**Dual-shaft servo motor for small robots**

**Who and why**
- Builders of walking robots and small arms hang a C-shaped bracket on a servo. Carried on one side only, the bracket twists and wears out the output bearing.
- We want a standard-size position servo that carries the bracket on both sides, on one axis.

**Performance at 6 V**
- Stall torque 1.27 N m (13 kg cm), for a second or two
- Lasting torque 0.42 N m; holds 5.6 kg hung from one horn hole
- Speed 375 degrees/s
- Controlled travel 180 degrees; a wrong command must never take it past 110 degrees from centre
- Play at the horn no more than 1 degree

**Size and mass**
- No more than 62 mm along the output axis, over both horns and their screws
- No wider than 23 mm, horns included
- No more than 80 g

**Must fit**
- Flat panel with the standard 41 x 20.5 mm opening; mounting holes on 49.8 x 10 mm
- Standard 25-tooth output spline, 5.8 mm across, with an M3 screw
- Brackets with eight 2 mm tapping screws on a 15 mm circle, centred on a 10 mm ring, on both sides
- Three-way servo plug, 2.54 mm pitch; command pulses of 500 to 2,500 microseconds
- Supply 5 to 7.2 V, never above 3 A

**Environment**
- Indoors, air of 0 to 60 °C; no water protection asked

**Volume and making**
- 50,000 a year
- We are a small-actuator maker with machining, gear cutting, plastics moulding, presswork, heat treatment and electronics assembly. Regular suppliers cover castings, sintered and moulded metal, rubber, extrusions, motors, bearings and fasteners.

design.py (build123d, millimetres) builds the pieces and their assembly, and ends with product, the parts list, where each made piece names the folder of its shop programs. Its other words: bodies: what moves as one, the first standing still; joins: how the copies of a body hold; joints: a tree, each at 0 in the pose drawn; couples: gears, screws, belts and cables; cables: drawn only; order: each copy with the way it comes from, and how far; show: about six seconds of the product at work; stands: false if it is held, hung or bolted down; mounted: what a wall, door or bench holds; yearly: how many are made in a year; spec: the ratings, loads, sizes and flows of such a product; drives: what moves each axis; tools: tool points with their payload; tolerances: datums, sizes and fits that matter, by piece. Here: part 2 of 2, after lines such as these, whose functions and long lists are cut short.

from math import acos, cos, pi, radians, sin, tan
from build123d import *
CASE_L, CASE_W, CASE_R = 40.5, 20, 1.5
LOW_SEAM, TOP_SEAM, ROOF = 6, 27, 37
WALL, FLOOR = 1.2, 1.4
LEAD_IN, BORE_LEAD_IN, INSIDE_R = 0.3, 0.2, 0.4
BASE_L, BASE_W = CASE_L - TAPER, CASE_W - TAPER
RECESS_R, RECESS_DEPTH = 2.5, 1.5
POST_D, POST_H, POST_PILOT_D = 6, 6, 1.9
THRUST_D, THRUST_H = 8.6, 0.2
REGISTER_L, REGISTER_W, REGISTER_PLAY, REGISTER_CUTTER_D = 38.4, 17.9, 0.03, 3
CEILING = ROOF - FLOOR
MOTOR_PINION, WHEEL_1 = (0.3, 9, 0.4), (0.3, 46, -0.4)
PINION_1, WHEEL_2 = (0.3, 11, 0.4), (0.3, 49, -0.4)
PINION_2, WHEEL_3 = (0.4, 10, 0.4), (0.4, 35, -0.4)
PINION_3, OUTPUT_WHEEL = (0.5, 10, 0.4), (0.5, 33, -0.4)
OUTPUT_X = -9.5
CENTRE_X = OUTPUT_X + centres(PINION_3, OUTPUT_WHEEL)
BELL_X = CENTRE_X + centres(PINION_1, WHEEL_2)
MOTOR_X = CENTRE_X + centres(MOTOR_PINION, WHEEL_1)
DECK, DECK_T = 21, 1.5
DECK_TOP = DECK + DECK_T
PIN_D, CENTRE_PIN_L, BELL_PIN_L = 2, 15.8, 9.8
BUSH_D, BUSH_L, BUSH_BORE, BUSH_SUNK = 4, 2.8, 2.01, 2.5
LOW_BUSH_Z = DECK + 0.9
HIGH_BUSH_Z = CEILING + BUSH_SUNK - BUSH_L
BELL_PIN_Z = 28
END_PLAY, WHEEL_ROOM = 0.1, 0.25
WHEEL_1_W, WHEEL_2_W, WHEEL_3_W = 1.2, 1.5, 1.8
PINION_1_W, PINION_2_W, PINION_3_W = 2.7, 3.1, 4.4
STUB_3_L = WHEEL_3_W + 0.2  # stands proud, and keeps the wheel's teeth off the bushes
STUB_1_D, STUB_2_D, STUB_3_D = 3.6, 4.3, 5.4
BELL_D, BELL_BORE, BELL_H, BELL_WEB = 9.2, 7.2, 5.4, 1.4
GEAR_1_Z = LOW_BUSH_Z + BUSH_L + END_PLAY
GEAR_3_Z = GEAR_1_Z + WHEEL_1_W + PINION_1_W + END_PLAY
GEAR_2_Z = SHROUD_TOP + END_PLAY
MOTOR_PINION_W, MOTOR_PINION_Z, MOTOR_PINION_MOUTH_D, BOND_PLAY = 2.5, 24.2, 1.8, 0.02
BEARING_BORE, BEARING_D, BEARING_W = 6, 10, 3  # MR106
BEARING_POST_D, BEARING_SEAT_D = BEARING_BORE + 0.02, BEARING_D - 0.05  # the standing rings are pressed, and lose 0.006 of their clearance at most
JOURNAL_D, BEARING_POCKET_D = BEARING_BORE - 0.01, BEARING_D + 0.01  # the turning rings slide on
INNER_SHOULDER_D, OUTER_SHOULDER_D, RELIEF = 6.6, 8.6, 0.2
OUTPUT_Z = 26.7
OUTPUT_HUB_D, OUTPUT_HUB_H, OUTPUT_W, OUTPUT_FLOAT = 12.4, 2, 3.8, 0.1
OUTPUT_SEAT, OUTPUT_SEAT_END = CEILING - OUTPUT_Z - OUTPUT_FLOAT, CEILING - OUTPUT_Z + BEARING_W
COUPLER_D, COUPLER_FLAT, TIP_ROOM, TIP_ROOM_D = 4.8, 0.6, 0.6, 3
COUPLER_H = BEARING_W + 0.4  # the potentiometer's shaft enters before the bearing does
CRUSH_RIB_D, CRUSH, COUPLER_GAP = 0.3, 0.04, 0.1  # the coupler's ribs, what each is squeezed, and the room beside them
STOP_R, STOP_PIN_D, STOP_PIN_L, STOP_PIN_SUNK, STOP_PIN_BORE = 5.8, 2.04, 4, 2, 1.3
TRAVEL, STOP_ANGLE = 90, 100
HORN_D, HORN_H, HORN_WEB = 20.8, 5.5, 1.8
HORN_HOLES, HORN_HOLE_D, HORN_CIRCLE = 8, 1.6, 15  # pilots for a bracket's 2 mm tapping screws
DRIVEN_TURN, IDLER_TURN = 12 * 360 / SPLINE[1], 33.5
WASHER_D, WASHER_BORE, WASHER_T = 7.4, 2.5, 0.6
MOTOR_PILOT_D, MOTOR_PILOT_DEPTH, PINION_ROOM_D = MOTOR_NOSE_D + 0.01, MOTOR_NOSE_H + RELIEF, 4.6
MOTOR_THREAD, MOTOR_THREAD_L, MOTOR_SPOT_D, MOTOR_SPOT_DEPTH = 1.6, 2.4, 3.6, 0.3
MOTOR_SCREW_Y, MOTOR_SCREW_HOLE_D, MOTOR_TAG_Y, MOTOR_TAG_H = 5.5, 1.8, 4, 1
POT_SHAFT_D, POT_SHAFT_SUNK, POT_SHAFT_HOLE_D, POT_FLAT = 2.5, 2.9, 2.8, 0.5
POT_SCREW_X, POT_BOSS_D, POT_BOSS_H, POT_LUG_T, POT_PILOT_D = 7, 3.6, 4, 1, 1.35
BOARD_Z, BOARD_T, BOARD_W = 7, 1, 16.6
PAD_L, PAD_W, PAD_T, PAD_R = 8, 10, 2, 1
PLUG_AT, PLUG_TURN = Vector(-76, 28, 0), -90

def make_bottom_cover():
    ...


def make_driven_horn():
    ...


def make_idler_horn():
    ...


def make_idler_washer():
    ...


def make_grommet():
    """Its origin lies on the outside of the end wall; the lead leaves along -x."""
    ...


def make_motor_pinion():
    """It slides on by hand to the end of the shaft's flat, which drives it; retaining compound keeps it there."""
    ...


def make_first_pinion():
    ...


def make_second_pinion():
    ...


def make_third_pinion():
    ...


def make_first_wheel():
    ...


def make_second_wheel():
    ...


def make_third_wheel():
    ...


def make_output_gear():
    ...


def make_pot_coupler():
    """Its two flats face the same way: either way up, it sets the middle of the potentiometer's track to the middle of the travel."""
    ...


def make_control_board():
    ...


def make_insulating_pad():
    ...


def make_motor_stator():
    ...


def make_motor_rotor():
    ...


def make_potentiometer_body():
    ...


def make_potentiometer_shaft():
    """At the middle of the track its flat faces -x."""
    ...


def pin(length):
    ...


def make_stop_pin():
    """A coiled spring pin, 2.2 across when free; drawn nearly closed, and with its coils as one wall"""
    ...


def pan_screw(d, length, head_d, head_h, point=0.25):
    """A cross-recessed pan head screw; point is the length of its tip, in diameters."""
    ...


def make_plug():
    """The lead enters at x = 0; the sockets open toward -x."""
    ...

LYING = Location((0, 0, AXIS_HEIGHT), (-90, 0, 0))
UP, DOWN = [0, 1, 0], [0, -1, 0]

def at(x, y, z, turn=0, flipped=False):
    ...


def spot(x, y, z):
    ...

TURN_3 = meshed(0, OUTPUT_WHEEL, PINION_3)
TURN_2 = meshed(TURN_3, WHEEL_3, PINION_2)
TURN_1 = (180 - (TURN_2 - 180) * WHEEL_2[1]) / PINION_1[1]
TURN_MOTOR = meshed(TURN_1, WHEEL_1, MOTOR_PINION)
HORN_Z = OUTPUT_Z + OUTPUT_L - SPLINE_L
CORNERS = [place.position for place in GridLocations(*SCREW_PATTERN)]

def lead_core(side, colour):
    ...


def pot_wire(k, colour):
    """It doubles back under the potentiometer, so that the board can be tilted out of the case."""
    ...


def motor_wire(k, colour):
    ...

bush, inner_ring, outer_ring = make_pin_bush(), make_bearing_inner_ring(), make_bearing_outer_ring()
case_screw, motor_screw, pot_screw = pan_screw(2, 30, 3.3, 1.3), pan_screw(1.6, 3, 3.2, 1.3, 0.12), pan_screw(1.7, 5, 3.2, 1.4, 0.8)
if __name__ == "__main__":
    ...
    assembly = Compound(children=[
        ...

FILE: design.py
        LYING * make_bottom_cover(),  # Bottom cover-1
        *[at(p.X, p.Y, RECESS_DEPTH, 20, True) * case_screw for p in CORNERS],  # Case screw
        at(-BASE_L / 2, 0, LOW_SEAM) * make_grommet(),  # Grommet-1
        at(OUTPUT_X, 0, HORN_Z, DRIVEN_TURN) * make_driven_horn(),  # Driven horn-1
        at(OUTPUT_X, 0, HORN_Z + HORN_H) * pan_screw(3, 8, 5.6, 2.4, 0.12),  # Horn screw-1
        at(OUTPUT_X, 0, -THRUST_H - END_PLAY, -IDLER_TURN, True) * make_idler_horn(),  # Idler horn-1
        at(OUTPUT_X, 0, -POST_H, 0, True) * make_idler_washer(),  # Idler washer-1
        at(OUTPUT_X, 0, -POST_H - WASHER_T, 0, True) * pan_screw(2.3, 8, 4.2, 1.3),  # Idler screw-1
        at(MOTOR_X, 0, DECK) * make_motor_stator(),  # Motor stator-1
        at(MOTOR_X, 0, DECK, TURN_MOTOR) * make_motor_rotor(),  # Motor rotor-1
        at(MOTOR_X, 0, MOTOR_PINION_Z, TURN_MOTOR) * make_motor_pinion(),  # Motor pinion-1
        *[at(MOTOR_X, side * MOTOR_SCREW_Y, DECK_TOP - MOTOR_SPOT_DEPTH) * motor_screw for side in (-1, 1)],  # Motor screw
        at(CENTRE_X, 0, LOW_BUSH_Z) * bush,  # Pin bush-1
        at(CENTRE_X, 0, HIGH_BUSH_Z) * bush,  # Pin bush-2
        at(BELL_X, 0, HIGH_BUSH_Z) * bush,  # Pin bush-3
        at(CENTRE_X, 0, LOW_BUSH_Z) * pin(CENTRE_PIN_L),  # Centre pin-1
        at(BELL_X, 0, BELL_PIN_Z) * pin(BELL_PIN_L),  # Short pin-1
        at(CENTRE_X, 0, GEAR_1_Z, TURN_1) * make_first_wheel(),  # First wheel-1
        at(CENTRE_X, 0, GEAR_1_Z, TURN_1) * make_first_pinion(),  # First pinion-1
        at(BELL_X, 0, GEAR_2_Z + BELL_WEB - BELL_H, TURN_2) * make_second_wheel(),  # Second wheel-1
        at(BELL_X, 0, GEAR_2_Z, TURN_2) * make_second_pinion(),  # Second pinion-1
        at(CENTRE_X, 0, GEAR_3_Z + PINION_3_W + WHEEL_3_W, TURN_3, True) * make_third_wheel(),  # Third wheel-1
        at(CENTRE_X, 0, GEAR_3_Z + PINION_3_W + STUB_3_L, TURN_3, True) * make_third_pinion(),  # Third pinion-1
        at(OUTPUT_X, 0, OUTPUT_Z) * make_output_gear(),  # Output gear-1
        at(OUTPUT_X - STOP_R, 0, OUTPUT_Z + OUTPUT_HUB_H + OUTPUT_W - STOP_PIN_SUNK) * make_stop_pin(),  # Stop pin-1
        *[at(OUTPUT_X, 0, z) * inner_ring for z in (OUTPUT_Z, CEILING)],  # Bearing inner ring
        *[at(OUTPUT_X, 0, z) * outer_ring for z in (OUTPUT_Z, CEILING)],  # Bearing outer ring
        at(OUTPUT_X, 0, OUTPUT_Z + BEARING_W + RELIEF) * make_pot_coupler(),  # Pot coupler-1
        at(OUTPUT_X, 0, DECK) * make_potentiometer_body(),  # Potentiometer body-1
        at(OUTPUT_X, 0, DECK) * make_potentiometer_shaft(),  # Potentiometer shaft-1
        *[at(OUTPUT_X + side * POT_SCREW_X, 0, DECK - POT_BOSS_H - POT_LUG_T, 0, True) * pot_screw for side in (-1, 1)],  # Pot screw
        at(0, 0, BOARD_Z) * make_control_board(),  # Control board-1
        at(OUTPUT_X, 0, BOARD_Z - PAD_T) * make_insulating_pad(),  # Insulating pad-1
        Location(PLUG_AT, (0, 0, PLUG_TURN)) * make_plug(),  # Plug-1
    ])


def made(name, material, finish, **more):
    return {name: {"folder": name.lower().replace(" ", "_"), "material": material, "finish": finish, **more}}


def thread(d, pitch, start, length, male=True):
    return {"male": male, "d": d, "pitch": pitch, "from": list(start), "to": [start[0], start[1], start[2] - length]}


def hinge(name, x, z, **more):
    return {"name": name, "type": "hinge", "on": "case", "moves": name, "at": spot(x, 0, z), "axis": UP, **more}


def put(side, travel, *copies):
    return {"put": list(copies), "from": side, "travel": travel}


def seat_band(x, z, d):
    """A milled seat of a case section."""
    return {"at": [x, 0, z], "d": d, "size": [-0.01, 0.01], "position": 0.03}


def face_band(x, y, z, band=0.02):
    return {"at": [x, y, z], "place": band}


def milled_section(play, shoulder, *seats):
    """The bands of a case section: it seats on the seam, and its register sets it both ways."""
    x, y, z = (REGISTER_L - play) / 2, (REGISTER_W - play) / 2, TOP_SEAM + LEAD_IN
    return {"datums": [[0, CASE_W / 2 - WALL / 2, TOP_SEAM], [0, y, z], [x, 0, z]],
            "features": [*seats, face_band(*shoulder), face_band(0, -y, z, REGISTER_PLAY / 2), face_band(-x, 0, z, REGISTER_PLAY / 2)]}


def socket_band(stub_d, z):
    return {"features": [{"at": [0, 0, z], "d": stub_d, "size": "H7", "position": 0.03}]}


BLACK = "#1c1e1f plastic"
MOTOR = "coreless DC motor 1618, 6 V, 17500 rpm, 1.6 Ohm, 8.4 mNm at 2.8 A, winding to 125 C, D shaft, with two wires"
POTENTIOMETER = "conductive plastic potentiometer 5 kOhm, 220 degrees, with three wires; its D shaft floats 0.4 endwise"
BEARING = "ball bearing MR106ZZ 6x10x3, clearance MC4"  # balls and shields are drawn as part of the outer ring

product = {
    "name": "Dual-shaft robot servo",
    "yearly": 50000,
    "pieces": {
        **made("Top cover", "PA6-GF30", BLACK),
        **made("Middle case", "PA6-GF30", BLACK),
        **made("Bottom cover", "PA6-GF30", BLACK),
        **made("Driven horn", "PA6", BLACK),
        **made("Idler horn", "PA6", BLACK),
        **made("Idler washer", "stainless steel 304", "stainless steel"),
        **made("Grommet", "rubber NBR", "black rubber"),
        **made("Motor pinion", "brass C360", "brass"),
        **made("First wheel", "brass C360", "brass"),
        **made("Second wheel", "brass C360", "brass"),
        **made("Third wheel", "alloy steel 42CrMo4", "steel"),  # from quenched and tempered bar: brass teeth would yield at stall
        **made("First pinion", "case-hardening steel 16MnCr5", "steel"),
        **made("Second pinion", "case-hardening steel 16MnCr5", "steel"),
        **made("Third pinion", "case-hardening steel 16MnCr5", "steel"),
        **made("Output gear", "case-hardening steel 16MnCr5", "steel"),
        **made("Pin bush", "brass C360", "brass"),
        **made("Pot coupler", "acetal (POM)", "white plastic"),
        **made("Control board", "FR4", "green plastic"),
        **made("Insulating pad", "foam", "dark grey foam"),
        "Motor stator": {"bought": MOTOR, "finish": "zinc steel", "material": "steel", "grams": 15.5, "threads": [thread(MOTOR_THREAD, 0.35, (0, side * MOTOR_SCREW_Y, 0), MOTOR_THREAD_L, False) for side in (-1, 1)]},
        "Motor rotor": {"bought": MOTOR, "finish": "steel", "material": "steel", "grams": 2.5},
        "Potentiometer body": {"bought": POTENTIOMETER, "finish": "black plastic", "material": "PBT-GF30", "grams": 1.4},
        "Potentiometer shaft": {"bought": POTENTIOMETER, "finish": "steel", "material": "steel", "grams": 0.5},
        "Bearing inner ring": {"bought": BEARING, "finish": "steel", "material": "bearing steel 100Cr6", "grams": 0.25},
        "Bearing outer ring": {"bought": BEARING, "finish": "steel", "material": "bearing steel 100Cr6", "grams": 0.45},
        "Centre pin": {"bought": "hardened and ground needle roller DIN 5402 2x15.8", "finish": "steel", "material": "bearing steel 100Cr6", "grams": 0.39},
        "Short pin": {"bought": "hardened and ground needle roller DIN 5402 2x9.8", "finish": "steel", "material": "bearing steel 100Cr6", "grams": 0.24},
        "Stop pin": {"bought": "coiled spring pin ISO 8750 2x4", "finish": "steel", "material": "spring steel", "grams": 0.06},
        "Case screw": {"bought": "thread-forming pan head screw 2x30, cross recess, nickel plated", "finish": "nickel", "material": "steel", "grams": 0.7, "threads": [thread(2, -0.64, (0, 0, 0), 30)]},
        "Idler screw": {"bought": "thread-forming pan head screw 2.3x8, cross recess, nickel plated", "finish": "nickel", "material": "steel", "grams": 0.4, "threads": [thread(2.3, -0.8, (0, 0, 0), 8)]},
        "Horn screw": {"bought": "ISO7045 M3x8"},  # with a thread-locking patch
        "Motor screw": {"bought": "ISO7045 M1.6x3"},  # with a thread-locking patch
        "Pot screw": {"bought": "TAPPING 1.7x5"},
        "Plug": {"bought": "JR servo plug, 3 crimped sockets at 2.54, 3 A", "finish": "black plastic", "material": "PA6", "grams": 0.5},
    },
    "bodies": {
        "case": ["Middle case-1"],
        "output": ["Output gear-1", "Stop pin-1", "Bearing outer ring-1", "Bearing inner ring-2", "Pot coupler-1", "Potentiometer shaft-1", "Driven horn-1", "Horn screw-1"],
        "third gear": ["Third wheel-1", "Third pinion-1"],
        "second gear": ["Second wheel-1", "Second pinion-1"],
        "first gear": ["First wheel-1", "First pinion-1"],
        "rotor": ["Motor rotor-1", "Motor pinion-1"],
        "idler": ["Idler horn-1"],
    },
    "joins": [
        ["Pin bush-1", "Middle case-1", "press"], ["Pin bush-2", "Top cover-1", "press"], ["Pin bush-3", "Top cover-1", "press"],
        ["Motor pinion-1", "Motor rotor-1", "glue"],  # retaining compound for 150 C
        ["Driven horn-1", "Output gear-1", "press"],
        ["First pinion-1", "First wheel-1", "press"], ["Second pinion-1", "Second wheel-1", "press"], ["Third pinion-1", "Third wheel-1", "press"],
        ["Stop pin-1", "Output gear-1", "press"], ["Pot coupler-1", "Output gear-1", "press"],
        ["Bearing inner ring-1", "Middle case-1", "press"], ["Bearing outer ring-2", "Top cover-1", "press"],
        ["Insulating pad-1", "Control board-1", "glue"],  # the pad is self-adhesive
    ],
    "joints": [
        hinge("output", OUTPUT_X, CEILING, range=[-TRAVEL, TRAVEL]),
        hinge("third gear", CENTRE_X, GEAR_3_Z + PINION_3_W),
        hinge("second gear", BELL_X, GEAR_2_Z + BELL_WEB),
        hinge("first gear", CENTRE_X, GEAR_1_Z + WHEEL_1_W),
        hinge("rotor", MOTOR_X, DECK),
        hinge("idler", OUTPUT_X, -POST_H / 2),
    ],
    "couples": [
        {"follows": "third gear", "drive": "output", "ratio": -OUTPUT_WHEEL[1] / PINION_3[1], "between": ["Third pinion-1", "Output gear-1"]},
        {"follows": "second gear", "drive": "third gear", "ratio": -WHEEL_3[1] / PINION_2[1], "between": ["Second pinion-1", "Third wheel-1"]},
        {"follows": "first gear", "drive": "second gear", "ratio": -WHEEL_2[1] / PINION_1[1], "between": ["First pinion-1", "Second wheel-1"]},
        {"follows": "rotor", "drive": "first gear", "ratio": -WHEEL_1[1] / MOTOR_PINION[1], "between": ["Motor pinion-1", "First wheel-1"]},
    ],
    # With 60% through the gears it takes 0.89 A to lift, 0.53 A at most to hold, and 0.67 A rms to raise and lower without rest:
    # at 45 K/W the winding is then 25 and 40 K above the air. More than that the controller cuts back, before the winding passes 125 C.
    "drives": [{"joint": "output", "by": ["Motor stator-1", "Motor rotor-1"], "rated": 0.42, "peak": 1.27, "speed": 375, "brake": False}],
    "tools": [{"on": "Driven horn-1", "at": spot(OUTPUT_X + HORN_CIRCLE / 2, 0, HORN_Z + HORN_H), "payload_kg": 5.6}],
    # Supply: 5 to 7.2 V, 3 A peak, from the user's controller through the plug and the red and brown cores to the board.
    # Motor: two wires from the H-bridge Q2 to Q5, 12 A, which can brake; the shunt R11 holds it to 2.8 A, at stall and on reversal.
    # Motor's heat: the shunt and the thermistor R14 beside the can go to the controller's analogue inputs.
    # Logic: 4 V, 6 mA, from the regulator U2, for the controller U1, the gates, the thermistor and the potentiometer.
    # Potentiometer: three wires; its wiper goes to the controller's analogue input.
    # Command: 500 to 2500 microsecond pulses on the orange core. There is no brake or stop circuit: cutting the supply removes the torque.
    "cables": [
        lead_core(-1, "#f7941d"), lead_core(0, "#e3141e"), lead_core(1, "#6b3028"),
        pot_wire(0, "black"), pot_wire(1, "white"), pot_wire(2, "red"),
        motor_wire(0, "black"), motor_wire(1, "red"),
    ],
    "order": [
        {"put": ["Middle case-1"]},
        put(UP, 12, "Pin bush-1"),
        {"group": "motor", "steps": [{"put": ["Motor stator-1", "Motor rotor-1"]}, put(UP, 6, "Motor pinion-1")]},
        put(DOWN, 26, "@motor"),
        put(UP, 20, "Motor screw-1", "Motor screw-2"),
        put(DOWN, 30, "Potentiometer body-1", "Potentiometer shaft-1"),  # its wires, like the motor's, hang out of the case
        put(DOWN, 18, "Pot screw-1", "Pot screw-2"),
        put(UP, 20, "Centre pin-1", "Short pin-1"),
        {"group": "first gear", "steps": [{"put": ["First wheel-1"]}, put(UP, 5, "First pinion-1")]},
        put(UP, 16, "@first gear"),
        put(UP, 14, "Bearing inner ring-1", "Bearing outer ring-1"),
        {"group": "second gear", "steps": [{"put": ["Second wheel-1"]}, put(UP, 5, "Second pinion-1")]},
        put(UP, 14, "@second gear"),
        {"group": "output gear", "steps": [{"put": ["Output gear-1"]}, put(UP, 15, "Stop pin-1"), put(DOWN, 8, "Pot coupler-1")]},
        put(UP, 14, "@output gear"),  # a fork first turns the potentiometer's flat toward the lead's end, and the stop pin is held that way too
        {"group": "third gear", "steps": [{"put": ["Third wheel-1"]}, put(DOWN, 5, "Third pinion-1")]},
        put(UP, 18, "@third gear"),
        {"group": "top", "steps": [{"put": ["Top cover-1"]}, put(DOWN, 15, "Pin bush-2", "Pin bush-3"), put(DOWN, 15, "Bearing inner ring-2", "Bearing outer ring-2")]},
        put(UP, 22, "@top"),  # meshes and pins are greased first; the grease is not drawn
        # The case is turned over into a nest and stays so until it is screwed shut
        put(DOWN, 8, "Control board-1"),  # programmed; the lead and the five wires are soldered to it beside the case, then it drops on its pegs
        put(DOWN, 8, "Grommet-1"),  # threaded on the lead, which has no plug yet
        put(DOWN, 8, "Insulating pad-1"),
        put(DOWN, 8, "Bottom cover-1"),
        put(DOWN, 40, "Case screw-1", "Case screw-2", "Case screw-3", "Case screw-4"),
        put(UP, 8, "Driven horn-1"),
        put(UP, 12, "Horn screw-1"),
        put(DOWN, 8, "Idler horn-1"),
        put(DOWN, 4, "Idler washer-1"),
        put(DOWN, 12, "Idler screw-1"),
        put([0, 0, 1], 10, "Plug-1"),  # the lead's crimped sockets click into it; the centre is then calibrated through the lead
    ],
    "show": [
        {"move": {"output": TRAVEL, "idler": TRAVEL}, "seconds": 1.5},
        {"move": {"output": -TRAVEL, "idler": -TRAVEL}, "seconds": 2},
        {"move": {"output": 45, "idler": 45}, "seconds": 1.5},
        {"move": {"output": 0, "idler": 0}, "seconds": 1},
    ],
    "tolerances": {
        "Middle case": milled_section(REGISTER_PLAY, (OUTPUT_X + INNER_SHOULDER_D / 2 - 0.1, 0, OUTPUT_Z), seat_band(OUTPUT_X, OUTPUT_Z + 1, BEARING_POST_D),
                                      seat_band(CENTRE_X, LOW_BUSH_Z + 1, BUSH_D), seat_band(BELL_X, BELL_PIN_Z + 1, BUSH_BORE), seat_band(MOTOR_X, DECK + 0.8, MOTOR_PILOT_D)),
        "Top cover": milled_section(0, (OUTPUT_X + OUTER_SHOULDER_D / 2 + RELIEF, 0, CEILING + BEARING_W), seat_band(OUTPUT_X, CEILING + 1, BEARING_SEAT_D),
                                    seat_band(CENTRE_X, CEILING + 1, BUSH_D), seat_band(BELL_X, CEILING + 1, BUSH_D)),
        "Output gear": {"features": [{"at": [0, 0, OUTPUT_SEAT + 1], "d": JOURNAL_D, "size": "js5", "position": 0.01}, {"at": [0, 0, 1], "d": BEARING_POCKET_D, "size": "JS6", "position": 0.01},
                                     face_band(INNER_SHOULDER_D / 2 - 0.1, 0, OUTPUT_SEAT, 0.03), face_band(OUTER_SHOULDER_D / 2 + RELIEF, 0, BEARING_W, 0.03),
                                     {"at": [0, 0, BEARING_W + COUPLER_H / 2], "d": COUPLER_D, "size": [-0.04, 0.04]}]},
        "Pot coupler": {"features": [{"at": [0, 0, COUPLER_H / 2], "d": COUPLER_D + 2 * CRUSH, "size": [0, 0.08]},  # both over the crests of the ribs
                                     {"at": [0, 0, COUPLER_H / 2], "d": POT_SHAFT_D - 2 * CRUSH, "size": [-0.035, 0.035]}]},
        "First wheel": socket_band(STUB_1_D, WHEEL_1_W / 2),
        "Second wheel": socket_band(STUB_2_D, BELL_H - BELL_WEB / 2),
        "Third wheel": socket_band(STUB_3_D, WHEEL_3_W / 2),
    },
    "stands": False,
    "mounted": ["Top cover-1"],
    "spec": {
        "grams": 69, "volts": 6, "watts": 17, "celsius": [0, 60],  # the watts are those at stall, for a second or two
        "loads": [{"joint": "output", "newton_metres": 1.27}],
        "mates": [["Driven horn-1", f"PCD {HORN_CIRCLE}"], ["Idler horn-1", f"PCD {HORN_CIRCLE}"]],
    },
}
